**Kick-off: tethered centipede robot**

A university locomotion group needs a walking robot built like a centipede: five segments in a chain, a pair of legs on each, and two feelers in front. They'll use it to study how many-legged bodies cross obstacles. Similar groups will order singly; plan on two robots a year.

**Size.** At most 1.2 m long and, with the body straight, 400 mm wide over the feet. One person must carry it: at most 2.5 kg without its tether.

**Movement**
- Neighbouring segments bend at least 50° to each side, and 40° up and down.
- It covers at least 250 mm per stepping cycle, at 0.5 cycles a second, and lifts a swinging foot 40 mm.
- It can raise its front feet on to a 50 mm step.
- A foot that catches an obstacle on its way forward gives way at 2 N or less, then recovers by itself.

**Sensing**
- Each foot reports contact from 1 N.
- Each feeler reports a touch from ahead or from its own side, at 1.5 N or less.

**What the laboratory has**
- An 11.2 V, 30 A bench supply with a latching stop switch and an XT60 connector.
- A computer with two free USB ports.
- Motion-capture balls, 12 mm, on M3 studs. Three segments carry one each.
- Add-on boards of its own: leave room for two, each 25 x 25 mm.

**Use.** Dry indoor floors, 15 to 30 °C, runs of 15 minutes. Cables will snag: a 20 N tug must not pull out a plug. Legs will break, and students must be able to change one with hand tools, leaving the spine together.

**Cost.** Materials and bought parts should stay under €2,500 a robot. At two a year there's no money for tooling.

Processes and suppliers are open.

## Design

**What the floor asks**

I plan on 1.8 kg. In ordinary walking four or five feet share it, up to 4.4 N each. On obstacles I take half the weight on one foot: 1.8 x 9.81 / 2 = 9 N. That foot stands 92 mm outboard of its hip and 150 mm from the segment's middle.

**Eighteen driven axes**

Each leg must swing and lift, and each body joint must bend two ways. Driving every leg separately takes 20 leg axes and 8 body axes. At 1.4 A each when stalled, that is 39 A from a 30 A supply, and ten more servos to buy.

In this gait one foot of a pair stands while the other swings, so I tie the pair together. One servo swings both legs and another lifts one as it lowers the other. That leaves 18 axes and 25 A.

Bus servos carry their own drivers, so each case needs only three wires. The legs use ten Dynamixel AX-12A, 1.5 N m at stall on 12 V and about 1.4 on 11.2 V. I count on a third of stall for steady work, 0.47 N m. With rubber feet at an assumed friction of 0.7, a walking foot, drawn in to 132 mm, asks at most 4.4 x 0.7 x 0.132 = 0.41 N m of the swing servo. On an obstacle a 9 N foot can ask 0.95 N m, which the servo can't hold steadily. How long it may push so hard has to be worked out before release.

**A spine of two-axis joints**

Two single servos and a bracket at each body joint would weigh over 110 g. One 2XL430 does both axes in 98 g, with the axes 24 mm apart. Its case floats between two forks. Each fork is screwed to a driven disc on one side and an idler on the other, so no shaft carries the bending alone.

The segments repeat every 190 mm. Four pitches, 159 mm of head and feelers and 80 mm of tail come to 1.0 m.

Raising the front segment, about 0.32 kg centred 120 mm ahead of its pitch axis, takes 0.38 N m. A third of this servo's 1.4 N m stall is 0.47. Holding two segments out level takes the whole stall torque, so that pose is forbidden. For the same reason the belly skids and marker pads are hollow.

**One crank for two legs**

A servo straight on the hip would have to hold 9 N x 92 mm = 0.83 N m, more than its 0.47. Instead each upper leg has a 26 mm lever above the hip, and a cross link joins the two lever tops. A crank of 11 mm radius pushes the link. The levers stand 23.6 mm high at mid stroke, so the link carries 35 N and the servo 0.39 N m. A foot that stands higher, on an obstacle, asks up to 0.45 N m. That is too close to 0.47 to count as safe, since the mass is an estimate: at 2.0 kg it becomes 0.50. A heavier robot needs a shorter crank, at some cost in foot lift.

The crank can't simply be pinned to the link. Over 43° its pin drops 3.0 mm, while the link's middle drops only about 1.5 mm. The pin therefore turns in an acetal block that slides in an upright slot. At the full 12 V stall the pin gives 1.5 N m / 11 mm = 136 N at mid stroke, about 5 MPa on the block's flank, and 186 N at the ends.

**A shoulder held on both sides**

The lift servo rides on a yoke that the swing servo turns. Hung from the swing disc alone, the yoke would load the servo's plain bush with 9 N x 150 mm. A strut and lower arm reach round the servo to its rear pivot, 42 mm below the disc, so the tilt becomes a pair of 32 N forces.

Hips, link ends and crank pins run on 4.5 mm steel sleeves, glued into one piece and running in a drilled or reamed bore in the other. A turned collar sets 0.2 mm of end play however hard the screw is tightened. The knees take plain spacers, since their clevis sets the play.

**Knees that fold one way**

A stiff leg that catches a step would stop the robot or break. The knee folds 60° tailward and is drawn back to a stop by a 0.16 N/mm spring. The floor's forward thrust presses it on to that stop. The spring gives 38 N mm on the stop and 89 N mm folded: 0.5 and 1.2 N at a foot 74 mm away.

**Feet and feelers that report**

A toe sliding along the shin would jam easily. The shin slopes 37°, so only 0.6 of the load pushes the toe in, while 0.8 bears sideways on its guide. My toe rocks on a 2 mm pin instead. Its tail carries a magnet from 2.1 to 3.8 mm away from a Hall sensor, and 0.4 to 0.5 N on the foot turns it fully, the more the steeper the leg.

Each feeler slides in a pivoted lever. A push from ahead or from its own side squeezes the same spring on a force sensor. That spring gives 0.5 N at rest and 1.1 N after the full 3 mm.

**Made without tools**

Moulds can't be paid for at two robots a year, and milling frames with this many pockets costs hours apiece. The structural pieces are printed in PLA, which is stiff and cheap. Each lies on the bed so that its main bending runs along the layers where its shape allows. Pivot bores are drilled afterwards.

Printing can't hold the slide block's 0.08 mm clearance, so the link's slot and the block are milled. The collared sleeves are turned from 303 stainless steel, and the springs are coiled.

PLA softens near 60 °C. Each servo's cut-out is therefore set to 50 °C before it is built in.

**Power and leads**

One bus chained through the whole body would put 25 A through 3 A plugs. A power board in a box on the middle segment feeds nine leads instead, each with its own 3 A fuse and at most two axes, 2.8 A. The USB bus interface sits in the same box.

A sensor board in the fourth segment's tray reads feet and feelers over the second USB cable. The second segment's tray is left for the laboratory's boards. Marker balls stand on segments 1, 2 and 5.

Clamps hold the power wires and the sensor board's USB cable at the tail, and the leads behind the box and the sensor tray. The other USB cable is tied down inside the box. Guides on the frames have a skew slit below, so a finished lead is hooked in without passing its plug through.

**Assembly and a broken leg**

Each shoulder is built up on its servos and lowered into its frame. Crank, legs, link and top follow. Then the body servos slide into their forks, and the leads go in last.

To change a leg, undo the two link screws and the hip screw, and pull link and leg off forward. Both feet of a segment share one plug, so the old foot's cover moves over to the new leg with its sensor and lead. The spine stays together.

**Check against the brief**

- Length: met, 1.0 m, and under 1.1 m with the last legs swung back.
- Width: met. No foot reaches beyond 173 mm from the middle, so 346 mm at most.
- Mass: met on estimate at 1.8 kg. At 2.0 kg it would still be inside the limit, but that would raise the 9 N foot load to 10 N. To be weighed.
- Bending: 45° up and down and 60° sideways, but only with both leg pairs square to their frames. Legs swung toward each other meet sooner, so that case misses the target and software must prevent it. It has to square both pairs before the joint bends on, from an angle still to be worked out, and the group must say before release whether it also needs 50° in mid-stride.
- Stride: to be tested. A standing foot, drawn in to 132 mm as its leg is lowered, sweeps 32° each way: 2 x 2 x 132 x sin 32° = 280 mm without slip.
- Rate: to be tested under load. The crank's 64° changeover takes 0.20 s at the servo's unloaded 327°/s on 11.2 V, out of a 1 s half cycle.
- Foot lift: met, 47 mm with the crank at 32° and 60 mm at its full 43°.
- 50 mm step: the front feet rise about 100 mm at full pitch with their legs square to the body. Climbing is to be tested.
- Yielding foot: not yet shown. It starts to give way at about 0.5 N. Fully folded it takes 1.2 N square to the shin, which is 1.2 / cos 45° = 1.7 N straight back, or 1.9 N with a spring a tenth too stiff, as a coiled one can be. That leaves 0.1 N for friction in the knee and for the lead across it, both to be measured; if they take more, the spring must be softer still. A 0.25 N/mm spring would take 2.6 N there. The softer one holds the knee less firmly on its stop, which a walking test must try.
- Foot contact: up to 0.5 N calculated; friction to be tested.
- Feelers: 1.1 N from ahead and 0.1 to 0.2 N at the tip from the side, calculated; to be tested.
- Supply: met, 25 A with every axis stalled.
- USB ports, markers and add-on boards: met. The free tray has 32 x 32 mm at each end.
- 20 N tug: to be tested. The plugs at the servos and sensor sockets have only friction catches, so any that slips out sooner needs a tie beside it.
- 15-minute runs at 30 °C: to be tested against the 50 °C cut-out.
- Leg change: met by layout; to be tried with students.
- Cost: not costed, so the €2,500 is open until quotes are added up, before release. Tied legs and printing without tools serve it.

The model lacks the software that squares the legs before a joint bends on.

One weakness is accepted. The hip's 0.15 mm clearance over 8 mm lets a foot wander about 2 mm each way.

design.py (build123d, millimetres) builds the pieces and their assembly, and ends with product, the parts list, where each made piece names the folder of its shop programs. Its other words: bodies: what moves as one, the first standing still; joins: how the copies of a body hold; joints: a tree, each at 0 in the pose drawn; stops: copies that meet at the end of a range; loops: pins that close a linkage; springs: their two ends; cables: drawn only; order: each copy with the way it comes from, and how far; show: about six seconds of the product at work; yearly: how many are made in a year; spec: the ratings, loads, sizes and flows of such a product; drives: what moves each axis; balances: it walks, flies, swims or balances. Part 1 of 3:

FILE: design.py
"""Five-segment centipede robot: printed frames and legs on Dynamixel bus servos.

A segment's origin lies on its swing axis at the height of the spine; x points to the head.
Segments are counted from the head.
"""
import math
from collections import defaultdict

from build123d import *


# ---------------------------------------------------------------- skeleton
SEGMENTS = 5
SEGMENT_PITCH = 190
YAW_X = -92  # yaw axis behind the swing axis
AXES_APART = 24  # yaw to pitch axis of the 2XL430
PITCH_X = SEGMENT_PITCH + YAW_X - AXES_APART
YAW_RANGE, PITCH_RANGE, SWING_RANGE, LIFT_RANGE = 60, 45, 40, 43
KNEE_FOLD, TOE_TURN, FEELER_TURN, FEELER_PUSH = 60, 5, 15, 3

HEADINGS = (5, -1, -4, -9, 14)
SWINGS = (-9, -23, 22, 20, -37)

# ---------------------------------------------------------------- fits and fasteners
FIT = 0.2  # a printed seat, each side
RUB = 0.3  # between printed faces that pass each other
LEAD = 0.4  # lead-in chamfers
LAYER = 0.2  # of the printer
M2_CLEAR, M3_CLEAR, HEAD_ROOM = 2.4, 3.4, 6.2  # the last takes an M3 button head
TAPPING_CLEAR, TAPPING_PILOT, STUD_PILOT = 2.5, 1.7, 2.4
M2_NUT_AF, M2_NUT_H = 4, 1.6
M3_NUT_AF, M3_NUT_H, LOCK_NUT_H = 5.5, 2.4, 4
INSERT_D, INSERT_L = 4, 4  # M3 heat-set insert
NUT_SUNK = 1.4  # a hexagon pocket this deep keeps a nut from turning

# Every pivot is a steel sleeve, glued into one piece and running in the other. Screw and lock nut are drawn tight on its ends,
# and the screw stands three threads or more out of the nut. A knee takes a plain spacer, since its clevis sets the end play.
# Every other sleeve is pushed home against a collar, so that the turned length of its journal alone sets the end play.
SLEEVE_D, SLEEVE_BORE, PIVOT_SLEEVE = 4.5, 3.2, 14  # M3 spacer
COLLAR_D, COLLAR_T, SLEEVE_EDGE = 7, 0.8, 0.1
HIP_GRIP, LONG_JOURNAL, SHORT_JOURNAL = 9.8, 8.2, 5.2
HIP_SLEEVE = (HIP_GRIP, LONG_JOURNAL)  # seated and running length, at the hips and the cross link's ends
CRANK_SLEEVE = (LONG_JOURNAL, SHORT_JOURNAL)  # turned end for end, it carries a feeler lever
RUNNING, GLUED, PLAY = 0.15, 0.05, 0.1  # a drilled bore over the pin that runs or is glued in it; end play each side
PIVOT_BORE, SLEEVE_SEAT = SLEEVE_D + RUNNING, SLEEVE_D + GLUED
PIVOT_GAP = COLLAR_T + PLAY  # from the piece that holds a sleeve to the one that runs on it

# ---------------------------------------------------------------- Dynamixel AX-12A and 2XL430
AX_NOSE, AX_TAIL = 11.5, 38.5  # ends of the case from the output axis
AX_HALF, AX_NECK, AX_CORE, AX_CORNER = 16, 12.5, 11, 5.5
AX_FACE, AX_FLANGE_T = 16, 4
AX_RIDGE, AX_RIDGE_HALF, AX_RIDGE_END = 19, 10.5, 35
AX_DISC_D, AX_DISC_Z = 22, 21
AX_HOLES, AX_ROW = (15, 23, 31), 13.5  # Robotis AX flange: M2 at 8 mm pitch, rows 27 apart
AX_NUT_Z = AX_FACE - 1.6  # the flanges' nuts bear here
AX_IDLER_IN = 6.5  # M3 rear pivot of the AX-12A
AX_SOCKET_X = 18
XL_END, XL_HALF, XL_FACE, XL_BLOCK = 11.25, 14.25, 18, 20
XL_DISC_D, XL_DISC_T, XL_DISC_Z = 20.5, 3.5, 20
XL_SOCKET_X = -16.5
DISC_PCD = 16  # Robotis output disc: four M2 on a 16 mm circle
DISC_HOLES = [(DISC_PCD / 2 * math.cos(a), DISC_PCD / 2 * math.sin(a)) for a in map(math.radians, (45, 135, 225, 315))]
SEAT_DEPTH, DISC_ACCESS = 0.8, 6  # a seat takes a disc by its rim, and leaves its centre screw open
SHAFT_R, SHAFT_IN = 4, 5
AX_STALL, AX_SPEED, XL_STALL, XL_SPEED = 1.5, 350, 1.4, 340  # N m and degrees a second: the AX-12A at 12 V, the 2XL430 at 11.1 V
MOLEX_PLUG = (3.9, 9.9, 7.9)  # Molex Mini-SPOX 50-37-5033, for the AX-12A
JST_PLUG = (3.8, 9.5, 6.5)  # JST EHR-3, for the 2XL430 and the U2D2
PLUG_OUT, SOCKET_Y = 2, 5.1
PLUG_GRIP = 0.04

# ---------------------------------------------------------------- frame and yaw fork
WALL = 3
FLOOR_T = 4
FLOOR_Z = -AX_FACE - FLOOR_T
FRAME_HALF = AX_HALF + FIT + WALL
RAIL_Z, RAMP_X, SIDE_Z = -6, 2, 12  # low rails let the lift servo swing over them
FLARE_X = 39
WELL_R, BULGE_HALF, BULGE_XS = 23.5, 28, (14, 4, -19, -30)  # the rails pass round the yoke's strut
FORK_REACH = 20  # from a body axis to the web of its fork
CHEEK_T, CHEEK_R, CHEEK_IN = 3, 12, XL_DISC_Z - SEAT_DEPTH
FORK_HALF, FORK_WEB_T = 13, 4
BACK_X, BACK_T, BACK_Z = YAW_X + FORK_REACH + FORK_WEB_T, 6, 14
FORK_HOLES = [(y, z) for y in (-7, 7) for z in (-8, 8)]
KEY_H = 1.5  # vee key between fork and frame
WRAP_D, WIRE_D = 9, 3.5  # the tether's wrap, and each of its two 14 AWG silicone wires, which are bare from the tail on
WIRE_YS = (-2.3, 2.3)  # each wire has a groove of its own in both clamps
USB_D, BUS_D = 3.5, 2.5  # a bus lead is three thin-wall 22 AWG wires, twisted
SENSOR_LEAD_D, TAIL_LEAD_D = 1.8, 3  # four 30 AWG wires, twisted; those from the last segment have a white sheath
CLAMP_T, CLAMP_H, CLAMP_HALF, CLAMP_USB_Y = 10, 10, 16, -12
CLAMP_SQUEEZE = 0.8  # its grooves are this share of their cables deep
GUIDE_XS, GUIDE_L, GUIDE_W, GUIDE_H = (-50, 30), 6, 11, 9  # cable guides
GUIDE_FLOOR, GUIDE_FLARE = 2, 0.6
GUIDE_SLIT, GUIDE_SKEW = 4, 35  # a finished lead goes in from below when it is held askew, and stays in once it lies straight
SKID_Z, SKID_T, SKID_HALF, SKID_FOOT = -31.6, 1.6, 22, 4  # under the swing servo's plugs and leads
SKID_BACK, SKID_ROOM, SKID_FRONT, SKID_RIB = 8, 27, 46, (8.5, 17)

# ---------------------------------------------------------------- yoke, crank and cross link
YOKE_X, YOKE_T = -20, 5  # the face that carries the lift servo
DECK_T, DECK_R, DECK_HALF = 4, 13, 46
STRUT_HALF, ARM_T, ARM_R = 11, 4, 7  # the lower arm runs on the swing servo's rear pivot
ARM_Z = -AX_RIDGE - RUB
IDLER_D, IDLER_L = 6, 5  # M3 spacer
LIFT_Z = 37
HIP_Y, HIP_Z, SHOULDER_R, SHOULDER_T = 57, 25, 6.5, 8
WING_RAMP = (32, 40)  # between these half widths a wing rises to the shoulder's thickness
CRANK_R, CRANK_T, CRANK_HUB_R, CRANK_EYE_R = 11, 4, 11, 7
CRANK_RAMP = (-2, 2)  # between these heights the hub's plate rises to the solid arm
LINK_T, LINK_W, LINK_EYE_R = 6, 8, 5
# The crank pin carries an acetal block, which slides in a milled slot: 5 MPa on the flank when the servo stalls.
BLOCK_W, BLOCK_T, BLOCK_CORNER, BLOCK_EDGE = 8, SHORT_JOURNAL - 2 * PLAY, 1, 0.3
BLOCK_BORE = SLEEVE_D + 0.05  # reamed
SLOT_W, SLOT_L, SLOT_R, SLOT_Z = BLOCK_W + 0.08, 13, 1.8, -1.5
SLOT_BOSS, SLOT_BOSS_R = (18, 20), 5

# ---------------------------------------------------------------- legs: y along the leg, x forward
LEG_T, LEG_W, THIGH_W, HUB_R, EYE_R = 8, 8, 10, 6, 5
LEG_X = YOKE_X + SHOULDER_T + PIVOT_GAP + LEG_T / 2
LINK_X = LEG_X + LEG_T / 2 + PIVOT_GAP
THIGH, SHIN, LEVER = 42, 78, 26
LEG_SLOPE, LEVER_SLOPE, KNEE_RAKE = 37, 65, 15
TONGUE_T, KNEE_R, KNEE_STOP, KNEE_FRONT = 5.6, 6, 6.6, 7
KNEE_X, KNEE_HALF = KNEE_R - LEG_T / 2, PIVOT_SLEEVE / 2
HOOK_X, HOOK_UPPER, HOOK_LOWER = KNEE_X + 14, -9, 32  # the knee spring's two eyes
HOOK_R, HOOK_D, HOOK_T, HOOK_IN = 2.6, 2, TONGUE_T / 2, 0.7
FOOT_START, COVER_END, FOOT_END, FOOT_W = 18, 50, 58, 12
FOOT_FLOOR, FOOT_TOP, COVER_T = 0.2, 5.2, 3
FOOT_SCREWS = (22, 44)
# The toe rocks on a pin below its own axis: the floor lifts its tip, and its tail takes the magnet away from the sensor.
TOE_START, TOE_PIVOT, TOE_W, TOE_BOSS_R, TOE_PIN_D = 31, 53, 6, 2.6, 2
PEG_START, PEG_AF = 70.3, 4
TOE_Z = FOOT_TOP - PEG_AF / 2
MAGNET_Y, MAGNET_D, MAGNET_H, MAGNET_Z = 33.8, 3, 2, FOOT_TOP - 0.6
HALL_W, HALL_L, HALL_T, HALL_LEADS = 4, 3, 1.5, 5
TOE_SPRING_Y, TOE_SPRING_Z = 38.6, -1.6
TIP_R, TIP_SKIRT, TIP_BORE, TIP_WALL = 4, 3.5, 4.4, 2.5

# 0.16 N/mm: it holds the knee on its stop with 38 N mm, and straightens a folded one with 89
KNEE_SPRING = {"outer": 4.8, "wire": 0.45, "active_coils": 31, "free_length": 22.5, "fitted_length": HOOK_LOWER - HOOK_UPPER - 2 * HOOK_IN}
TOE_SPRING = {"outer": 3, "wire": 0.2, "active_coils": 5, "free_length": 8, "fitted_length": 5.6}
SENSOR_SPRING = {"outer": 4, "wire": 0.3, "active_coils": 8, "free_length": 12.5, "fitted_length": 10}

# ---------------------------------------------------------------- on top of the lift servo
TOP_BACK_X = YOKE_X - 2 * AX_FACE
TOP_Z, TOP_LEDGE_Z, TOP_FRONT_X = 52, 45, -21
TOP_FOOT_Z, TOP_HEEL, TOP_CHEEK_T, TOP_STRUT = 8, 5, 2, 9  # a cheek on each flank of the servo ties the saddle to this foot
TOP_WINDOW = (22, 15)  # under the pad, tray or box
TOP_HOLES = [(-29, y) for y in (-12, 12)]
BOX_HOLES = TOP_HOLES + [(-47, y) for x, y in TOP_HOLES]
TRAY_FRONT_X, TRAY_WALL, TRAY_FLOOR = -23, 3, 2
TRAY_L, TRAY_W, TRAY_H = 38, 98, 20
TRAY_SILL, TRAY_WINDOW_H = 7, 10
BOX_L, BOX_W, BOX_H = 60, 104, 24
TRAY_X = TRAY_FRONT_X - TRAY_L / 2
PAD_L, PAD_W, PAD_X, PAD_MARKER_X = 34, 38, -38, -46
PAD_SKIN, PAD_RIM, PAD_BOSS_D = 1.2, 2, 8  # it is hollow from below
MARKER_D, MARKER_SEAT, MARKER_STUD = 12, 4.6, 4
BOARD_T, POWER_SEAT, SENSOR_SEAT, BOARD_HOLE, BOSS_D = 1.6, 7, 5, 2.4, 5.5  # boards and their sockets
POWER_BOARD, POWER_HOLES = (32, 94), [(x, y) for x in (-12.5, 12.5) for y in (-43.5, 43.5)]
POWER_X = TRAY_FRONT_X - BOX_L + TRAY_WALL + 1 + POWER_BOARD[0] / 2
POWER_INLET, DATA_INLET, OUTLET_X, FUSE_X = (5.5, 35.5), (0, 43.2), -9, 6.7
# One fused lead for each segment's two leg servos and one for each body servo, from right to left
FEEDS = [("legs", 1), ("body", 1), ("legs", 2), ("body", 2), ("legs", 3), ("legs", 5), ("body", 4), ("legs", 4), ("body", 3)]
OUTLET_YS = [-33.5 + 7.5 * k for k in range(len(FEEDS))]
HARNESS_X, HARNESS_Z, HARNESS_HALF, HARNESS_HOLE_Y = TRAY_FRONT_X - BOX_L - 4, 12, 28, 24  # the clamp behind the box
HARNESS_YS, HARNESS_WIRE_YS = [-19 + 3.4 * k for k in range(len(FEEDS))], [15 + y for y in WIRE_YS]
SENSOR_BOARD, SENSOR_HOLES = (31, 90), [(x, y) for x in (-12.3, 12.3) for y in (-41.5, 41.5)]
SENSOR_INLETS = {"head": (6.5, -13), 1: (-6.5, -13), 2: (6.5, -20), 3: (-6.5, -20), 4: (6.5, -27), "computer": (-6.5, -27), 5: (0, -35)}
SENSOR_CLAMP_X, SENSOR_CLAMP_Y, SENSOR_CLAMP_HALF, SENSOR_CLAMP_HOLE_Y = TRAY_FRONT_X - TRAY_L - 6, -14, 22, 18  # behind the rear tray
SENSOR_GROOVES = {**{name: (12 - 3 * k, SENSOR_LEAD_D) for k, name in enumerate(("head", 1, 2, 3, 4))},
                  "computer": (-6, USB_D), 5: (-11.5, TAIL_LEAD_D)}
U2D2, U2D2_AT, U2D2_SEAT, U2D2_SOCKET = (14.6, 48, 18), (-36, 12), 4.4, 15
MICRO_USB, MICRO_USB_Z = (7, 16, 10.6), U2D2[2] / 2
TIE_W, TIE_T, TIE_HEAD = 2.5, 1, (5, 4.7, 3.6)
TIE_BUNDLE, TIE_Y, TIE_GAP = 7.5, -43.5, 5  # the bridge to which the data cable is tied
TIE_Z = U2D2_SEAT + MICRO_USB_Z + (USB_D - TIE_BUNDLE) / 2
XT60, XT60_PITCH, USB_GRIP = (24, 15.5, 8), 7.2, (24, 15, 8)
JUNCTION, JUNCTION_Z = (5, 12, 5), 49  # in-line socket of a pair of sensors

# ---------------------------------------------------------------- head: origin on the first pitch axis
HEAD_TILT = 15
HEAD_WALL, HEAD_FLOOR_T, HEAD_LEDGE = 6.5, 3, 2
BAR_X, BAR_T, BAR_HALF, BAR_TOP = 15, 4, 46, 4
FSR_D, FSR_T, CUP_D, CUP_FLOOR, CUP_H = 7.6, 0.3, 6.4, 1.6, 3
CUP_X = BAR_X + BAR_T + FSR_T
# A feeler slides in a lever that is pivoted outboard of it. A push from ahead slides it back, and one from its own side
# turns the lever inward: either way its root squeezes the spring against the force sensor.
FEELER_X, FEELER_Y, FEELER_SPLAY = CUP_X + CUP_FLOOR + SENSOR_SPRING["fitted_length"], 27, 7
FEELER_ARM, FEELER_H, FEELER_HUB_R, HEEL, HEEL_T = 11, 8, 4.5, 10.5, 4
FEELER_PIVOT_Y = FEELER_Y + FEELER_ARM
SHELF_Z = -CHEEK_R + NUT_SUNK + SHORT_JOURNAL
FEELER_Z = SHELF_Z + PIVOT_GAP + FEELER_H / 2
BARREL_BACK, BARREL_L, BARREL_W, BARREL_BORE = 3.5, 20, 8.4, 6
ROD_D, ROD_L, ROD_HEAD_D, ROD_HEAD_T = 3, 30, 5, 1  # ISO 2341 A headed pin
COIL_D, COIL_WIRE, COIL_L, COIL_IN, FEELER_TIP_L = 5.2, 1, 25, 5, 9
PUCK_D = 4  # presses inside the 5 mm live area of the FSR 400


def cos(degrees):
    return math.cos(math.radians(degrees))


def sin(degrees):
    return math.sin(math.radians(degrees))


def turned(points, degrees):
    return [(x * cos(degrees) - y * sin(degrees), x * sin(degrees) + y * cos(degrees)) for x, y in points]


LINK_HALF = HIP_Y - LEVER * cos(LEVER_SLOPE)
LINK_Z = HIP_Z + LEVER * sin(LEVER_SLOPE)
LEVER_END = (-LEVER * cos(LEVER_SLOPE - LEG_SLOPE), LEVER * sin(LEVER_SLOPE - LEG_SLOPE))
SPINE_Z = (THIGH + (SHIN - TIP_R) * cos(KNEE_RAKE)) * sin(LEG_SLOPE) - TOE_Z * cos(LEG_SLOPE) + TIP_R - HIP_Z

X, Y, Z = Vector(1, 0, 0), Vector(0, 1, 0), Vector(0, 0, 1)
CUT = Mode.SUBTRACT
STANDING = (Align.CENTER, Align.CENTER, Align.MIN)
HANGING = (Align.CENTER, Align.CENTER, Align.MAX)


# ================================================================ features that many pieces share
def facing(point, normal):
    """A place on a face, with z out of it."""
    return Plane(origin=point, z_dir=normal).location


def block(xs, ys, zs, mode=Mode.ADD):
    with Locations((min(xs), min(ys), min(zs))):
        Box(*(max(v) - min(v) for v in (xs, ys, zs)), align=Align.MIN, mode=mode)


def bores(points, normal, d, depth, lead=0):
    """Holes into the face with that normal."""
    with Locations(*[facing(p, normal) for p in points]):
        Cylinder(d / 2, depth, align=HANGING, mode=CUT)
        if lead:
            Cone(d / 2, d / 2 + lead, lead, align=HANGING, mode=CUT)


def nut_place(point, normal):
    """A place on a face; the flats of a nut on an upright face look sideways."""
    return Plane(point, x_dir=Z if abs(normal.Z) < 0.5 else X, z_dir=normal).location


def nut_pockets(points, normal, across, depth=NUT_SUNK):
    """Hexagon pockets with a lead-in."""
    r = (across + FIT) / 2
    with BuildPart() as pocket:
        with BuildSketch():
            RegularPolygon(r, 6, major_radius=False)
        extrude(amount=-depth)
        Cone(r - FIT, r + FIT, 2 * FIT, align=HANGING)
    with Locations(*[nut_place(p, normal) for p in points]):
        add(pocket.part, mode=CUT)


def insert_holes(points, normal, wall):
    bores(points, normal, INSERT_D, INSERT_L + 0.6)
    bores(points, normal, M3_CLEAR, wall)


def both_sides(half):
    """A whole outline from its half at +y."""
    return [*half, *[(x, -y) for x, y in reversed(half) if y]]


def nose(r):
    """A round end toward +x whose 45 degree flanks print without support."""
    with BuildSketch() as end:
        Circle(r)
        Polygon(*both_sides([(r * cos(45), r * sin(45)), (r * math.tan(math.pi / 8), r), (0, r)]), align=None)
    return end.sketch


def disc_holes(face, t):
    """Where a servo disc lies against a wall of thickness t behind the plane: centre hole and four screws."""
    with Locations(face):
        Cylinder(DISC_ACCESS / 2, t, align=HANGING, mode=CUT)
        with Locations(*DISC_HOLES):
            Cylinder(M2_CLEAR / 2, t, align=HANGING, mode=CUT)


def disc_seat(face, d, t):
    """A disc of diameter d slides in by a groove along +x, until its chamfered rim lies in the groove's round end."""
    r = d / 2 - LEAD + PLAY
    with Locations(face):
        Cone(r, r + SEAT_DEPTH, SEAT_DEPTH, align=STANDING, mode=CUT)
    with BuildSketch(Plane(face.origin, x_dir=face.z_dir, z_dir=face.x_dir)) as groove:
        Polygon(*both_sides([(SEAT_DEPTH, r + SEAT_DEPTH), (0, r)]), align=None)
    extrude(groove.sketch, amount=d, mode=CUT)
    disc_holes(face, t)


def plug_outline(size, mode):
    """The keyed section of a bus plug, hanging from z = 0; cut, it is the plug's socket."""
    t, w, length = size
    over, depth = (0, length - PLUG_OUT) if mode == CUT else (PLUG_GRIP, length)
    with BuildPart() as keyed:
        Box(t + over, w + over, depth, align=HANGING)
        chamfer(keyed.edges().filter_by(Axis.Z).group_by(Axis.X)[-1], 0.8)
    add(keyed.part, mode=mode)


def windows(plane, centres, w, h, through):
    """Windows through both walls; their sills lie on the plane's x axis."""
    with BuildSketch(plane) as openings:
        with Locations(*[(c, h / 2) for c in centres]):
            RectangleRounded(w, h, 2)
    extrude(openings.sketch, amount=through, both=True, mode=CUT)


# ================================================================ spine
def cable_guide():
    """A hook on a frame's left flank, with flared mouths and a skew slit in its floor."""
    top = FLOOR_Z + GUIDE_FLOOR + GUIDE_H + WALL
    with BuildPart() as hook:
        with BuildSketch(Plane.YZ):
            with Locations((FRAME_HALF - 1, FLOOR_Z)):
                outline = Rectangle(1 + GUIDE_W + WALL, top - FLOOR_Z, align=Align.MIN)
            chamfer(outline.vertices().group_by(Axis.X)[-1], 1.5)
            with Locations((FRAME_HALF, FLOOR_Z + GUIDE_FLOOR)):
                RectangleRounded(GUIDE_W, GUIDE_H, 1.5, align=Align.MIN, mode=CUT)
        extrude(amount=GUIDE_L / 2, both=True)
        chamfer([edge for face in hook.faces().filter_by(Axis.X) for edge in face.inner_wires().edges()], GUIDE_FLARE)
        with Locations(Location((0, FRAME_HALF + GUIDE_W / 2, FLOOR_Z), (0, 0, GUIDE_SKEW))):
            Box(2 * GUIDE_L, GUIDE_SLIT, 2 * GUIDE_FLOOR, align=STANDING, mode=CUT)
    return hook.part


def make_segment_frame():
    cheek_out = XL_DISC_Z + CHEEK_T
    web_x = PITCH_X - FORK_REACH - WALL
    with BuildPart() as frame:
        with BuildSketch(Plane.XY.offset(FLOOR_Z)):
            bulge = zip(BULGE_XS, (FRAME_HALF, BULGE_HALF, BULGE_HALF, FRAME_HALF))
            Polygon(*both_sides([(PITCH_X + CHEEK_R, cheek_out), (web_x, cheek_out), (FLARE_X, FRAME_HALF), *bulge, (BACK_X, FRAME_HALF)]),
                    align=None)
        extrude(amount=BACK_Z - FLOOR_Z)
        with BuildSketch(Plane.XZ):  # the side view: back wall, low rail, side wall, pitch cheek
            inner = BACK_X + BACK_T
            chin = (PITCH_X + CHEEK_R * cos(45), -CHEEK_R * sin(45))
            Polygon((BACK_X, FLOOR_Z), (chin[0] - chin[1] + FLOOR_Z, FLOOR_Z), chin, (PITCH_X, SIDE_Z), (RAMP_X + SIDE_Z - RAIL_Z, SIDE_Z),
                    (RAMP_X, RAIL_Z), (inner + 4, RAIL_Z), (inner, RAIL_Z + 4), (inner, BACK_Z), (BACK_X, BACK_Z), align=None)
            with Locations((PITCH_X, 0)):
                Circle(CHEEK_R)
        extrude(amount=BULGE_HALF, both=True, mode=Mode.INTERSECT)
        with BuildSketch(Plane.XY.offset(-AX_FACE)):  # the channel
            Polygon(*both_sides([(web_x, cheek_out - WALL), (FLARE_X, FRAME_HALF - WALL), (inner, FRAME_HALF - WALL)]), align=None)
        extrude(amount=2 * AX_FACE, mode=CUT)
        with BuildSketch(Plane.YZ.offset(FLARE_X)):  # its lead-in for the servo
            Polygon((0, SIDE_Z), (0, SIDE_Z - 1), (FRAME_HALF - WALL, SIDE_Z - 1), (FRAME_HALF - WALL + 1, SIDE_Z), align=None)
            mirror(about=Plane.YZ)
        extrude(amount=RAMP_X - FLARE_X, mode=CUT)
        with BuildSketch(Plane.XY.offset(FLOOR_Z)):  # the well in which the yoke's strut swings
            Circle(WELL_R)
            Rectangle(WELL_R, 2 * WELL_R, align=(Align.MIN, Align.CENTER), mode=CUT)
            Rectangle(2 * RAMP_X, 2 * WELL_R - 8)
        extrude(amount=BACK_Z - FLOOR_Z, mode=CUT)
        with BuildSketch(Plane.XY.offset(FLOOR_Z)):  # the fork's mouth, with its lead-in
            mouth = PITCH_X + CHEEK_R
            Polygon(*both_sides([(mouth, CHEEK_IN + 2), (mouth - 2, CHEEK_IN), (web_x + WALL + 1, CHEEK_IN),
                                 (web_x + WALL, CHEEK_IN - 1)]), align=None)
            with Locations(((web_x - 3 - AX_NOSE) / 2, 0)):  # takes the servo's ridge, and lets its leads out below
                RectangleRounded(web_x - 3 + AX_NOSE, 2 * (AX_RIDGE_HALF + FIT), 2)
            with Locations((-44, 0)):
                RectangleRounded(22, 18, 3)
        extrude(amount=BACK_Z - FLOOR_Z, mode=CUT)
        with BuildSketch(Plane.YZ.offset(BACK_X)):  # the back wall narrows to the fork
            Polygon((FORK_HALF, BACK_Z), (FRAME_HALF, RAIL_Z + 4), (FRAME_HALF, BACK_Z), align=None)
            mirror(about=Plane.YZ)
        extrude(amount=BACK_T, mode=CUT)
        with BuildSketch(Plane.XZ):  # the fork's key
            Polygon(*both_sides([(BACK_X + KEY_H + FIT, 0), (BACK_X, KEY_H + FIT)]), align=None)
        extrude(amount=FRAME_HALF, both=True, mode=CUT)
        windows(Plane((0, 0, -3), x_dir=X, z_dir=-Y), [22.5, 33], 8, 10, FRAME_HALF)
        for side in (-1, 1):
            disc_seat(Plane((PITCH_X, side * XL_DISC_Z, 0), x_dir=X, z_dir=-side * Y), XL_DISC_D, CHEEK_T)
        with Locations(*[Location((x, 0, 0), (0, 0, turn)) for x in GUIDE_XS for turn in (0, 180)]):
            add(cable_guide())
        bores([(x, y, FLOOR_Z) for x in AX_HOLES[::2] for y in (-AX_ROW, AX_ROW)], -Z, M2_CLEAR, FLOOR_T)
        insert_holes([(BACK_X, y, z) for y, z in FORK_HOLES], -X, BACK_T)
    return frame.part


def make_belly_skid():
    """A shell on two ribs, which takes the knocks under a segment; the leads lie above its floor and leave at its open sides."""
    inner, depth = SKID_Z + SKID_T, FLOOR_Z - SKID_Z
    ramp = [(SKID_FRONT - depth + SKID_T, SKID_Z), (SKID_FRONT, FLOOR_Z - SKID_T), (SKID_FRONT, FLOOR_Z)]
    with BuildPart() as skid:
        with BuildSketch(Plane.XZ):
            Polygon((SKID_BACK, FLOOR_Z), (SKID_BACK, SKID_Z + 4), (SKID_BACK + 4, SKID_Z), *ramp, (SKID_FRONT - 1, FLOOR_Z),
                    (ramp[0][0] - 1, inner), (SKID_BACK + 5, inner), (SKID_BACK + 2, inner + 3), (SKID_BACK + 2, FLOOR_Z), align=None)
        extrude(amount=SKID_HALF, both=True)
        for side in (-1, 1):
            with BuildSketch(Plane.XZ.offset(side * SKID_RIB[0])):
                Polygon((SKID_ROOM, FLOOR_Z), (SKID_ROOM, SKID_Z), *ramp, align=None)
            extrude(amount=side * (SKID_RIB[1] - SKID_RIB[0]))
            block((AX_RIDGE_END + 1, SKID_FRONT - 2), (side * SKID_RIB[0], side * AX_RIDGE_HALF), (FLOOR_Z, FLOOR_Z + 2))  # fits the frame's floor
        chamfer(skid.edges().group_by(Axis.Z)[-1], LEAD)
        screws = [(AX_HOLES[-1], y, SKID_Z) for y in (-AX_ROW, AX_ROW)]
        bores(screws, -Z, M2_CLEAR, depth)
        bores(screws, -Z, 4.2, depth - SKID_FOOT)
    return skid.part


def make_yaw_fork():
    """Origin on the yaw axis; the web lies toward +x."""
    out, back = XL_DISC_Z + CHEEK_T, FORK_REACH + FORK_WEB_T
    with BuildPart() as fork:
        with BuildSketch(Plane.XZ) as side_view:
            Polygon(*both_sides([(back + KEY_H, 0), (back, KEY_H), (back, out), (-FORK_HALF, out), (-FORK_HALF, CHEEK_IN + 2),
                                 (2 - FORK_HALF, CHEEK_IN), (FORK_REACH, CHEEK_IN)]), align=None)
            fillet([v for v in side_view.vertices() if v.X >= FORK_REACH and abs(v.Y) > XL_FACE], 2.5)
        extrude(amount=FORK_HALF, both=True)
        with BuildSketch():
            add(nose(FORK_HALF), rotation=180)
            Rectangle(back + KEY_H, 2 * FORK_HALF, align=(Align.MIN, Align.CENTER))
        extrude(amount=out, both=True, mode=Mode.INTERSECT)
        for side in (-1, 1):
            disc_seat(Plane((0, 0, side * XL_DISC_Z), x_dir=-X, z_dir=-side * Z), XL_DISC_D, CHEEK_T)
        bores([(FORK_REACH, y, z) for y, z in FORK_HOLES], -X, M3_CLEAR, FORK_WEB_T)
    return fork.part


def saddle(half, grooves, screws):
    """A bar behind x = 0 that squeezes upright cables against a wall. grooves: y and diameter of each cable."""
    with BuildPart() as clamp:
        with BuildSketch() as outline:
            Rectangle(CLAMP_T, 2 * half, align=(Align.MAX, Align.CENTER))
            chamfer(outline.vertices().group_by(Axis.X)[0], 1)
            for y, d in grooves:
                SlotCenterPoint((0, y), (d / 2 - d * CLAMP_SQUEEZE, y), d, mode=CUT)
        extrude(amount=CLAMP_H / 2, both=True)
        bores([(0, y, 0) for y in screws], X, M3_CLEAR, CLAMP_T, LEAD)
    return clamp.part


def make_tether_clamp():
    """On the last back wall, for the tether's two wires and the sensor board's cable."""
    return saddle(CLAMP_HALF, [*[(y, WIRE_D) for y in WIRE_YS], (CLAMP_USB_Y, USB_D)], [y for y, z in FORK_HOLES[1::2]])


def make_harness_clamp():
    """Behind the electronics box, which swings: it keeps every pull off the power board's sockets."""
    return saddle(HARNESS_HALF, [(y, WIRE_D) for y in HARNESS_WIRE_YS] + [(y, BUS_D) for y in HARNESS_YS], [-HARNESS_HOLE_Y, HARNESS_HOLE_Y])


def make_sensor_clamp():
    """Behind the rear tray, for the seven leads of the sensor board."""
    return saddle(SENSOR_CLAMP_HALF, SENSOR_GROOVES.values(), [-SENSOR_CLAMP_HOLE_Y, SENSOR_CLAMP_HOLE_Y])


# ================================================================ shoulder
def make_shoulder_yoke():
    """Two wings, and a fork round the swing servo's nose: its deck on the disc, its lower arm on the rear pivot."""
    deck_top, front = AX_DISC_Z + DECK_T, YOKE_X + YOKE_T
    gap, foot_z, arm_low = AX_RIDGE_HALF + FIT, LIFT_Z - AX_RIDGE_END - FIT, ARM_Z - ARM_T
    hips = [(y, HIP_Z) for y in (-HIP_Y, HIP_Y)]
    with BuildPart() as yoke:
        with BuildSketch(Plane.YZ.offset(YOKE_X)):  # one wing and half of the strut
            Polygon((0, foot_z), (0, arm_low), (STRUT_HALF, arm_low), (STRUT_HALF, RAIL_Z + 1), (AX_HALF + 5, foot_z + 4),
                    (HIP_Y + SHOULDER_R * sin(18), HIP_Z - SHOULDER_R * cos(18)), (HIP_Y - SHOULDER_R * sin(6), HIP_Z + SHOULDER_R * cos(6)),
                    (AX_HALF, deck_top + 2), (gap + 2, deck_top + 2), (gap, deck_top), (gap, foot_z), align=None)
            Polygon((20, 12), (31, 17), (20, 17), align=None, mode=CUT)
            mirror(about=Plane.YZ)
            with Locations(*hips):
                Circle(SHOULDER_R)
        extrude(amount=SHOULDER_T)
        with BuildSketch():  # the middle is thinner, where the deck stiffens it
            Polygon(*both_sides([(YOKE_X + SHOULDER_T, WING_RAMP[1]), (front, WING_RAMP[0])]), align=None)
        extrude(amount=LIFT_Z, both=True, mode=CUT)
        with BuildSketch(Plane.XY.offset(deck_top)):  # the deck, notched for the lift servo's ridge
            Circle(DECK_R)
            Polygon(*both_sides([(DECK_R * cos(45), DECK_R * sin(45)), (front, DECK_HALF), (YOKE_X, DECK_HALF)]), align=None)
            Polygon(*both_sides([(front + 4, gap / 2), (YOKE_X + AX_RIDGE - AX_FACE + FIT, gap), (YOKE_X, gap)]), align=None, mode=CUT)
        extrude(amount=-DECK_T - SEAT_DEPTH)
        with BuildSketch(Plane.XY.offset(ARM_Z)):  # the lower arm
            Circle(ARM_R)
            Polygon(*both_sides([(ARM_R * sin(15), ARM_R * cos(15)), (front, STRUT_HALF), (YOKE_X, STRUT_HALF)]), align=None)
        extrude(amount=-ARM_T)
        disc_seat(Plane((0, 0, AX_DISC_Z), x_dir=X, z_dir=-Z), AX_DISC_D, DECK_T)
        bores([(0, 0, arm_low)], -Z, IDLER_D + RUNNING, ARM_T, LEAD)
        screws = [(front, y, LIFT_Z - s) for s in AX_HOLES[1:] for y in (-AX_ROW, AX_ROW)]
        bores(screws, X, M2_CLEAR, YOKE_T)
        bores(screws, X, 4.1, YOKE_T - DECK_T)
        bores([(YOKE_X + SHOULDER_T, *p) for p in hips], X, PIVOT_BORE, SHOULDER_T, LEAD)
    return yoke.part


CRANK_X = YOKE_X + AX_DISC_Z - AX_FACE
CRANK_ARM_T = LINK_X - COLLAR_T - CRANK_X
BLOCK_X = CRANK_ARM_T + PIVOT_GAP


def make_lift_crank():
    """Origin on the lift disc's face; the axis is x. The arm is solid up to the pin's collar, and two disc screws lie sunk in it."""
    flank, sunk = math.degrees(math.asin((CRANK_HUB_R - CRANK_EYE_R) / CRANK_R)), CRANK_ARM_T - CRANK_SLEEVE[0]
    with BuildPart() as crank:
        with BuildSketch(Plane.YZ):
            Circle(CRANK_HUB_R)
            with Locations((0, CRANK_R)):
                Circle(CRANK_EYE_R)
            Polygon(*turned(both_sides([(CRANK_R + CRANK_EYE_R * sin(flank), CRANK_EYE_R * cos(flank)),
                                        (CRANK_HUB_R * sin(flank), CRANK_HUB_R * cos(flank))]), 90), align=None)
        extrude(amount=CRANK_ARM_T)
        chamfer(crank.edges().group_by(Axis.X)[-1], LEAD)
        with BuildSketch(Plane.XZ) as relief:  # the hub stays a plate, which passes over the deck's screws
            Polygon((CRANK_T, -CRANK_HUB_R - 1), (CRANK_ARM_T, -CRANK_HUB_R - 1), (CRANK_ARM_T, CRANK_RAMP[1]), (CRANK_T, CRANK_RAMP[0]), align=None)
            fillet(relief.vertices().group_by(Axis.X)[0].sort_by(Axis.Y)[-1], 1)
        extrude(amount=CRANK_HUB_R + 1, both=True, mode=CUT)
        disc_holes(Plane((0, 0, 0), x_dir=Z, z_dir=-X), CRANK_ARM_T)
        bores([(CRANK_ARM_T, y, z) for y, z in DISC_HOLES if z > 0], X, 4.2, CRANK_ARM_T - CRANK_T)
        bores([(CRANK_ARM_T, 0, CRANK_R)], X, SLEEVE_SEAT, CRANK_ARM_T, LEAD)
        bores([(0, 0, CRANK_R)], -X, HEAD_ROOM, sunk)  # takes the head of the pin's screw
        with Locations((sunk, 0, CRANK_R)):  # two layers of straight bridges roof that hole
            for layers, width in ((1, HEAD_ROOM), (2, SLEEVE_SEAT)):
                Box(layers * LAYER, width, SLEEVE_SEAT, align=(Align.MIN, Align.CENTER, Align.CENTER), mode=CUT)
    return crank.part


def make_slide_block():
    """Stands on z = 0, about the crank pin. It is square, and goes into the slot any way round."""
    with BuildPart() as slider:
        Box(BLOCK_W, BLOCK_W, BLOCK_T, align=STANDING)
        fillet(slider.edges().filter_by(Axis.Z), BLOCK_CORNER)
        Hole(BLOCK_BORE / 2)
        ends = slider.edges().group_by(Axis.Z)
        chamfer(ends[0] + ends[-1], BLOCK_EDGE)
    return slider.part


def make_cross_link():
    eyes, boss = [(y, 0) for y in (-LINK_HALF, LINK_HALF)], HIP_GRIP + NUT_SUNK
    with BuildPart() as link:
        with BuildSketch(Plane.YZ) as outline:
            Rectangle(2 * LINK_HALF, LINK_W)
            with Locations((0, SLOT_Z)):
                RectangleRounded(*SLOT_BOSS, SLOT_BOSS_R)
            fillet([v for v in outline.vertices() if abs(v.X) < SLOT_BOSS[0] and abs(abs(v.Y) - LINK_W / 2) < 0.01], 2)
        extrude(amount=LINK_T)
        chamfer(link.faces().sort_by(Axis.X)[-1].edges(), LEAD)
        with BuildSketch(Plane.YZ):
            with Locations((0, SLOT_Z)):
                RectangleRounded(SLOT_W, SLOT_L, SLOT_R)
        extrude(amount=LINK_T, mode=CUT)
        chamfer(link.faces().sort_by(Axis.X)[0].inner_wires().edges(), BLOCK_EDGE)
        with BuildSketch(Plane.YZ):
            with Locations(*eyes):
                Circle(LINK_EYE_R)
        extrude(amount=boss)
        bores([(0, *p) for p in eyes], -X, SLEEVE_SEAT, boss, LEAD)
        nut_pockets([(boss, *p) for p in eyes], X, M3_NUT_AF)
    return link.part


def make_top_bracket():
    """Straddles the lift servo and is screwed to its back flanges. Back plate and cheeks form a channel that bears a snagged lead."""
    crown, gap, inner = LIFT_Z + AX_NOSE, AX_RIDGE_HALF + FIT, AX_HALF + FIT
    flat, heel, toe = AX_NECK - AX_CORNER + FIT, (TOP_BACK_X + TOP_HEEL, TOP_FOOT_Z), (TOP_FRONT_X, TOP_LEDGE_Z)
    with BuildPart() as bracket:
        with BuildSketch(Plane.XZ):  # the side view: each cheek is a triangle of struts
            Polygon((TOP_BACK_X - WALL, TOP_FOOT_Z), heel, toe, (TOP_FRONT_X, TOP_Z), (TOP_BACK_X - WALL, TOP_Z), align=None)
            with BuildSketch(mode=Mode.PRIVATE) as window:
                Polygon((heel[0] - 1, heel[1] + TOP_STRUT), (toe[0] - TOP_STRUT, toe[1] - 1), (heel[0] - 1, toe[1] - 1), align=None)
                fillet(window.vertices(), 2)
            add(window.sketch, mode=CUT)
        extrude(amount=inner + TOP_CHEEK_T, both=True)
        with BuildSketch(Plane.YZ.offset(TOP_BACK_X)):  # the room for the servo's case
            Polygon((0, TOP_FOOT_Z), (inner, TOP_FOOT_Z), (inner, TOP_LEDGE_Z), (flat + crown - TOP_LEDGE_Z, TOP_LEDGE_Z), (flat, crown), (0, crown),
                    align=None)
            mirror(about=Plane.YZ)
        extrude(amount=TOP_FRONT_X - TOP_BACK_X, mode=CUT)
        with BuildSketch(Plane.YZ.offset(TOP_BACK_X)):  # and for its ridge
            arch_z = LIFT_Z + AX_RIDGE_HALF - 1 + FIT
            Polygon((0, TOP_FOOT_Z), (gap, TOP_FOOT_Z), (gap, arch_z - 4), (gap - 4, arch_z), (0, arch_z), align=None)
            mirror(about=Plane.YZ)
        extrude(amount=-WALL, mode=CUT)
        chamfer(bracket.faces().sort_by(Axis.X)[-1].edges().filter_by(lambda e: TOP_LEDGE_Z < e.center().Z <= crown and abs(e.center().Y) < inner), LEAD)
        with BuildSketch(Plane.XY.offset(TOP_Z)):
            with Locations(((TOP_BACK_X + TOP_FRONT_X) / 2 - 1, 0)):
                opening = Rectangle(*TOP_WINDOW)
            chamfer(opening.vertices(), 3)
        extrude(amount=TOP_LEDGE_Z - TOP_Z, mode=CUT)
        bores([(TOP_BACK_X, y, LIFT_Z - s) for s in AX_HOLES[:2] for y in (-AX_ROW, AX_ROW)], X, M2_CLEAR, WALL)
        bores([(x, y, TOP_Z) for x, y in BOX_HOLES], Z, TAPPING_PILOT, 6, LEAD)
    return bracket.part


def bosses(points, height, d, pilot):
    with Locations(*points):
        Cylinder(d / 2, height, align=STANDING)
    bores([(x, y, height) for x, y in points], Z, pilot, min(height, 6.5), LEAD)


def open_box(length, width, height, holes):
    """Floor and four walls, standing on z = 0 behind the cross link."""
    with BuildPart() as shell:
        with BuildSketch():
            with Locations((TRAY_FRONT_X - length / 2, 0)):
                RectangleRounded(length, width, 3)
        extrude(amount=height)
        with BuildSketch(Plane.XY.offset(TRAY_FLOOR)):
            with Locations((TRAY_FRONT_X - length / 2, 0)):
                RectangleRounded(length - 2 * TRAY_WALL, width - 2 * TRAY_WALL, 1)
        extrude(amount=height, mode=CUT)
        chamfer(shell.edges().group_by(Axis.Z)[0], LEAD)
        bores([(x, y, TRAY_FLOOR) for x, y in holes], Z, TAPPING_CLEAR, TRAY_FLOOR)
    return shell.part


def clamp_pad(face_x, wall_x, centre_y, half, hole_y):
    """A pad on a back wall, with the holes for a clamp's two inserts."""
    block((face_x, wall_x), (centre_y - half, centre_y + half), (0, HARNESS_Z + CLAMP_H / 2 + 2))
    insert_holes([(face_x, centre_y + y, HARNESS_Z) for y in (-hole_y, hole_y)], -X, wall_x - face_x)


def open_tray():
    with BuildPart() as tray:
        add(open_box(TRAY_L, TRAY_W, TRAY_H, TOP_HOLES))
        windows(Plane((TRAY_X, 0, TRAY_SILL), x_dir=X, z_dir=-Y), [0], 24, TRAY_WINDOW_H, TRAY_W)
        windows(Plane((TRAY_X, 0, TRAY_SILL), x_dir=Y, z_dir=X), [-20, 20], 30, TRAY_WINDOW_H, TRAY_L)
    return tray.part


def make_tray():
    with BuildPart() as tray:
        add(open_tray())
        bosses([(TRAY_X, 0)], MARKER_SEAT, 7, STUD_PILOT)
    return tray.part


def make_sensor_tray():
    with BuildPart() as tray:
        add(open_tray())
        bosses([(TRAY_X + x, y) for x, y in SENSOR_HOLES], SENSOR_SEAT, BOSS_D, TAPPING_PILOT)
        clamp_pad(SENSOR_CLAMP_X, TRAY_FRONT_X - TRAY_L + TRAY_WALL, SENSOR_CLAMP_Y, SENSOR_CLAMP_HALF, SENSOR_CLAMP_HOLE_Y)
    return tray.part


def make_electronics_box():
    middle = TRAY_FRONT_X - BOX_L / 2
    with BuildPart() as box:
        add(open_box(BOX_L, BOX_W, BOX_H, BOX_HOLES))
        windows(Plane((0, 0, 5), x_dir=X, z_dir=-Y), [POWER_X - 3, U2D2_AT[0] - 2], 18, 14, BOX_W)
        windows(Plane((middle, 0, 9), x_dir=Y, z_dir=X), [-38, 0, 38], 16, 10, BOX_L)
        clamp_pad(HARNESS_X, TRAY_FRONT_X - BOX_L + TRAY_WALL, 0, HARNESS_HALF, HARNESS_HOLE_Y)
        bosses([(POWER_X + x, y) for x, y in POWER_HOLES], POWER_SEAT, BOSS_D, TAPPING_PILOT)
        with Locations(*[(POWER_X + FUSE_X, y) for y in OUTLET_YS[2::4]]):  # props under the row of fuses
            Cylinder(BOSS_D / 2, POWER_SEAT, align=STANDING)
        for y in (U2D2_AT[1] - 13, U2D2_AT[1] + 13):  # the interface is taped on two pads, above the screw heads
            block((U2D2_AT[0] - U2D2[0] / 2, TRAY_FRONT_X - 1), (y - 6, y + 6), (0, U2D2_SEAT))
        inside, tie_r = TRAY_WALL - BOX_W / 2, TIE_BUNDLE / 2
        with BuildSketch(Plane((U2D2_AT[0], TIE_Y, TIE_Z), x_dir=X, z_dir=-Y)):  # a half-round bridge on two piers
            Circle(tie_r)
            with Locations((0, tie_r - USB_D)):
                Rectangle(TIE_BUNDLE, TIE_BUNDLE, align=(Align.CENTER, Align.MIN), mode=CUT)
        extrude(amount=TIE_GAP / 2, both=True)
        for ys in ((inside, TIE_Y - TIE_GAP / 2), (TIE_Y + TIE_GAP / 2, 2 * TIE_Y - inside)):
            block((U2D2_AT[0] - tie_r - 1, U2D2_AT[0] + tie_r + 1), ys, (0, TIE_Z + tie_r - USB_D))
    return box.part


def make_marker_pad():
    with BuildPart() as pad:
        with BuildSketch():
            with Locations((PAD_X, 0)):
                RectangleRounded(PAD_L, PAD_W, 4)
        extrude(amount=MARKER_SEAT)
        chamfer(pad.edges().group_by(Axis.Z)[-1], 1)
        with BuildSketch():
            with Locations((PAD_X, 0)):
                RectangleRounded(PAD_L - 2 * PAD_RIM, PAD_W - 2 * PAD_RIM, 4 - PAD_RIM)
            with Locations((PAD_MARKER_X, 0), *TOP_HOLES):
                Circle(PAD_BOSS_D / 2, mode=CUT)
        extrude(amount=MARKER_SEAT - PAD_SKIN, mode=CUT)
        bores([(PAD_MARKER_X, 0, MARKER_SEAT)], Z, STUD_PILOT, MARKER_SEAT, LEAD)
        screws = [(x, y, MARKER_SEAT) for x, y in TOP_HOLES]
        bores(screws, Z, TAPPING_CLEAR, MARKER_SEAT)
        bores(screws, Z, 4.8, MARKER_SEAT - TRAY_FLOOR)  # the heads lie sunk
    return pad.part


# ================================================================ legs
def make_left_upper_leg():
    """Origin on the hip axis, which is x."""
    half, wall_y, front = LEG_T / 2, THIGH - KNEE_STOP, KNEE_X + KNEE_FRONT
    hub_face, under = HIP_GRIP + NUT_SUNK - half, -KNEE_HALF - NUT_SUNK
    with BuildPart() as leg:
        with BuildSketch(Plane.YZ):
            with Locations(LEVER_END):
                Circle(EYE_R)
            Polygon(*turned(both_sides([(LEVER, LEG_W / 2), (0, THIGH_W / 2 + 0.5)]), 180 - LEVER_SLOPE + LEG_SLOPE), align=None)
            Polygon((0, THIGH_W / 2), (0, -THIGH_W / 2), (wall_y - 12, -THIGH_W / 2), (wall_y - 5, under), (wall_y, under), (wall_y, KNEE_HALF),
                    (wall_y - 5, KNEE_HALF), (wall_y - 12, THIGH_W / 2), align=None)
        extrude(amount=half, both=True)
        with BuildSketch(Plane.YZ.offset(-half)):
            Circle(HUB_R)
        extrude(amount=hub_face + half)
        with BuildSketch(Plane.XY.offset(under)):  # the knee's clevis, with the stop on its front side
            Polygon((-half, wall_y - 5), (half, wall_y - 5), (front, wall_y - 2), (front, wall_y), (KNEE_X + KNEE_R, THIGH),
                    (-half, THIGH), align=None)
            with Locations((KNEE_X, THIGH)):
                add(nose(KNEE_R), rotation=90)
        extrude(amount=KNEE_HALF - under)
        with BuildSketch(Plane.YZ):
            slot = TONGUE_T / 2 + PLAY
            Polygon(*both_sides([(THIGH + KNEE_R, slot + LEAD), (THIGH + KNEE_R - LEAD, slot), (wall_y, slot)]), align=None)
        extrude(amount=front, both=True, mode=CUT)
        with BuildSketch():  # the spring's eye, on a fin inboard of the hub
            Polygon((-half, 1 - HUB_R), (-half, HOOK_UPPER - 4), (half, HOOK_UPPER - 4), (HOOK_X, HOOK_UPPER - HOOK_R), (HOOK_X, HOOK_UPPER + HOOK_R),
                    (hub_face, 1 - HUB_R), align=None)
            with Locations((HOOK_X, HOOK_UPPER)):
                Circle(HOOK_R)
                Circle(HOOK_D / 2, mode=CUT)
        extrude(amount=-HOOK_T)
        bores([(-half, 0, 0)], -X, SLEEVE_SEAT, hub_face + half, LEAD)
        nut_pockets([(hub_face, 0, 0)], X, M3_NUT_AF)
        bores([(half, *LEVER_END)], X, PIVOT_BORE, LEG_T, LEAD)
        bores([(KNEE_X, THIGH, KNEE_HALF)], Z, SLEEVE_SEAT, KNEE_HALF - under, FIT)
        nut_pockets([(KNEE_X, THIGH, under)], -Z, M3_NUT_AF)
    return leg.part


def make_right_upper_leg():
    with BuildPart() as leg:
        add(mirror(make_left_upper_leg(), about=Plane.XY, mode=Mode.PRIVATE))
    return leg.part

def make_left_lower_leg():
    """Origin on the knee axis, which is z. One nose of the tongue stops the knee straight, the other folded."""
    low = -TONGUE_T / 2
    straight = turned([(3.5, -KNEE_STOP), (KNEE_FRONT, -KNEE_STOP)], KNEE_RAKE)
    folded = turned([(-KNEE_R, -KNEE_STOP), (-2.5, -KNEE_STOP)], KNEE_RAKE - KNEE_FOLD)
    eye, ear_low, ear_high = turned([(HOOK_X - KNEE_X + d, HOOK_LOWER - THIGH + d) for d in (0, -HOOK_R * cos(45), HOOK_R * cos(45))], KNEE_RAKE)
    with BuildPart() as leg:
        with BuildSketch(Plane.XY.offset(low)):
            Circle(KNEE_R)
            Polygon((0, 0), *straight, (KNEE_FRONT, 4), (LEG_W / 2 + 1, 12), (-LEG_W / 2 - 1, 12), *folded, align=None)
        extrude(amount=TONGUE_T)
        with BuildSketch(Plane.XY.offset(low)):  # the spring's eye
            Polygon((6, -1), ear_low, ear_high, (6, 6), align=None)
            with Locations(eye):
                Circle(HOOK_R)
                Circle(HOOK_D / 2, mode=CUT)
        extrude(amount=HOOK_T)
        with BuildSketch(Plane.XY.offset(low)):  # shank and foot housing
            half = [(FOOT_END, FOOT_W / 2 - 1), (FOOT_END - 3, FOOT_W / 2), (FOOT_START, FOOT_W / 2), (FOOT_START - 4, LEG_W / 2 + 1),
                    (KNEE_R + 2, LEG_W / 2 + 1)]
            Polygon(*turned(both_sides(half), 90), align=None)
        extrude(amount=FOOT_TOP - low)
        block((-LEG_W / 2, LEG_W / 2), (FOOT_START - 3, FOOT_START - FIT), (0, FOOT_TOP + COVER_T))  # locates the cover
        way = TOE_W / 2 + FIT
        with BuildSketch(Plane.XZ.offset(1 - TOE_START)):  # the toe's channel, with a lead-in
            Polygon(*turned(both_sides([(FOOT_TOP, way + LEAD), (FOOT_TOP - LEAD, way), (FOOT_FLOOR, way)]), 90), align=None)
        extrude(amount=TOE_START - 1 - FOOT_END, mode=CUT)
        block((-way, way), (TOE_PIVOT - TOE_BOSS_R - 1, FOOT_END), (low, FOOT_FLOOR), CUT)  # open under the pin, where grit falls out
        bores([(0, TOE_SPRING_Y, FOOT_FLOOR)], Z, TOE_SPRING["outer"] + 2 * FIT, FOOT_FLOOR - TOE_SPRING_Z)
        bores([(FOOT_W / 2, TOE_PIVOT, 0)], X, TOE_PIN_D + GLUED, FOOT_W, FIT)
        bores([(0, 0, -low)], Z, PIVOT_BORE, TONGUE_T, LEAD)
        bores([(0, y, FOOT_TOP) for y in FOOT_SCREWS], Z, M2_CLEAR, FOOT_TOP - low)
        nut_pockets([(0, y, low) for y in FOOT_SCREWS], -Z, M2_NUT_AF)
    return leg.part


def make_right_lower_leg():
    with BuildPart() as leg:
        add(mirror(make_left_lower_leg(), about=Plane.XY, mode=Mode.PRIVATE))
    return leg.part


def make_foot_cover():
    with BuildPart() as cover:
        with BuildSketch():
            Polygon(*turned(both_sides([(COVER_END, FOOT_W / 2 - 1), (COVER_END - 2, FOOT_W / 2), (FOOT_START, FOOT_W / 2)]), 90), align=None)
        extrude(amount=COVER_T)
        chamfer(cover.edges().group_by(Axis.Z)[-1], 0.8)
        half = HALL_W / 2 + FIT
        block((-half, half), (MAGNET_Y - HALL_L / 2 - HALL_LEADS - 1.5, MAGNET_Y + HALL_L / 2 + FIT), (COVER_T - HALL_T, COVER_T), CUT)
        bores([(0, y, COVER_T) for y in FOOT_SCREWS], Z, M2_CLEAR, COVER_T)
    return cover.part


def make_toe():
    """In the lower leg's coordinates. At rest its tail lies against the cover, under load on the channel's floor."""
    tail = [(TOE_PIVOT + y, z) for y, z in turned([(TOE_START - TOE_PIVOT, FOOT_FLOOR), (0, FOOT_FLOOR)], -TOE_TURN)]
    with BuildPart() as toe:
        with BuildSketch(Plane.YZ):
            Polygon((tail[0][0], FOOT_TOP), *tail, (TOE_PIVOT + TOE_BOSS_R * sin(15), -TOE_BOSS_R * cos(15)),
                    (PEG_START - 3, FOOT_TOP - PEG_AF), (PEG_START, FOOT_TOP - PEG_AF), (PEG_START, FOOT_TOP), align=None)
            with Locations((TOE_PIVOT, 0)):
                Circle(TOE_BOSS_R)
        extrude(amount=TOE_W / 2, both=True)
        chamfer(toe.edges().filter_by(Axis.Z).group_by(Axis.Y)[-1], 0.8)
        with BuildSketch(Plane.XZ.offset(-PEG_START)):
            with Locations((0, TOE_Z)):
                RegularPolygon(PEG_AF / 2, 8, major_radius=False, rotation=22.5)
        extrude(amount=PEG_START - SHIN + TIP_WALL)
        chamfer(toe.edges().group_by(Axis.Y)[-1], LEAD)
        with BuildSketch():  # room round the cover's screw
            with Locations((0, FOOT_SCREWS[1] + FIT)):
                SlotOverall(M2_CLEAR + 1, M2_CLEAR + FIT, rotation=90)
        extrude(amount=FOOT_TOP, mode=CUT)
        bores([(0, MAGNET_Y, 0)], -Z, MAGNET_D + FIT, MAGNET_Z)
        bores([(0, TOE_SPRING_Y, 0)], -Z, TOE_SPRING["outer"] + 2 * FIT, TOE_SPRING_Z + TOE_SPRING["fitted_length"])
        bores([(TOE_W / 2, TOE_PIVOT, 0)], X, TOE_PIN_D + RUNNING, TOE_W, FIT)
    return toe.part


def tube(outer, bore, length):
    with BuildPart() as part:
        Cylinder(outer / 2, length, align=STANDING)
        Cylinder(bore / 2, length, align=STANDING, mode=CUT)
    return part.part


def coil(sizes):
    return tube(sizes["outer"], sizes["outer"] - 2 * sizes["wire"], sizes["fitted_length"])


def make_knee_spring():
    return coil(KNEE_SPRING)


def make_toe_spring():
    return coil(TOE_SPRING)


def make_sensor_spring():
    return coil(SENSOR_SPRING)


def collared_sleeve(seated, running):
    """The seated end stands on z = 0."""
    length = seated + COLLAR_T + running
    with BuildPart() as pin:
        Cylinder(SLEEVE_D / 2, length, align=STANDING)
        chamfer(pin.edges().filter_by(GeomType.CIRCLE), SLEEVE_EDGE)
        with Locations((0, 0, seated)):
            Cylinder(COLLAR_D / 2, COLLAR_T, align=STANDING)
        Hole(SLEEVE_BORE / 2)
    return pin.part


def make_hip_sleeve():
    return collared_sleeve(*HIP_SLEEVE)


def make_crank_sleeve():
    return collared_sleeve(*CRANK_SLEEVE)


# ================================================================ head
def make_head_bracket():
    low, deck, inner = -CHEEK_R, HEAD_FLOOR_T - CHEEK_R, XL_DISC_Z - HEAD_WALL
    half, rim = CHEEK_IN - FIT, XL_DISC_D / 2 - LEAD
    edge, pivots = FEELER_HUB_R + 1.5, [(FEELER_X, y) for y in (-FEELER_PIVOT_Y, FEELER_PIVOT_Y)]
    back, outer = BAR_X - FEELER_X, BAR_HALF - FEELER_PIVOT_Y
    with BuildPart() as head:
        with BuildSketch(Plane.XZ):
            add(nose(CHEEK_R), rotation=180)
            Polygon((0, low), (BAR_X + BAR_T, low), (BAR_X + BAR_T, BAR_TOP + 1), (BAR_X, BAR_TOP + 1), (BAR_X - 7, CHEEK_R),
                    (0, CHEEK_R), align=None)
        extrude(amount=half, both=True)
        block((-CHEEK_R, BAR_X), (-inner, inner), (deck, CHEEK_R), CUT)
        with BuildSketch(Plane.XY.offset(low)):  # the floor is a ledge round the inside
            with Locations((BAR_X - HEAD_LEDGE, 0)):
                RectangleRounded(BAR_X + CHEEK_R, 2 * (inner - HEAD_LEDGE), 3, align=(Align.MAX, Align.CENTER))
        extrude(amount=HEAD_FLOOR_T, mode=CUT)
        block((BAR_X, BAR_X + BAR_T), (-BAR_HALF, BAR_HALF), (low, BAR_TOP))
        with BuildSketch(Plane.XY.offset(low)):  # a shelf under each lever
            with Locations(pivots[1]):
                Circle(edge)
                Polygon((back, -2 * edge), (0, -edge), (0, edge), (-edge, outer), (back, outer), align=None)
            mirror(about=Plane.XZ)
        extrude(amount=SHELF_Z - low)
        with BuildSketch(Plane.XY.offset(SHELF_Z)):  # the heel's two stops
            with Locations(pivots[1]):
                Polygon((back, -edge), (3 - HEEL, -edge), (3 - HEEL, -HEEL_T / 2), (back, -HEEL_T / 2), align=None)
                Polygon(*turned([(-HEEL - 3, HEEL_T / 2), (3 - HEEL, HEEL_T / 2)], -FEELER_TURN), (-edge, outer), (back, outer), align=None)
            mirror(about=Plane.XZ)
        extrude(amount=BAR_TOP - SHELF_Z)
        bores([(*p, SHELF_Z) for p in pivots], Z, SLEEVE_SEAT, SHELF_Z - low, LEAD)
        nut_pockets([(*p, low) for p in pivots], -Z, M3_NUT_AF)
        for side in (-1, 1):  # a boss like a servo's disc lies in each cheek of the first frame
            with Locations(facing((0, side * half, 0), side * Y)):
                Cone(rim + XL_DISC_Z - half, rim, XL_DISC_Z - half, align=STANDING)
            bores([(x, side * XL_DISC_Z, z) for x, z in turned(DISC_HOLES, -HEAD_TILT)], side * Y, TAPPING_PILOT, HEAD_WALL, LEAD)
    return head.part


AHEAD, FEELER_ROOT = Vector(cos(FEELER_SPLAY), sin(FEELER_SPLAY), 0), Vector(0, -FEELER_ARM, 0)
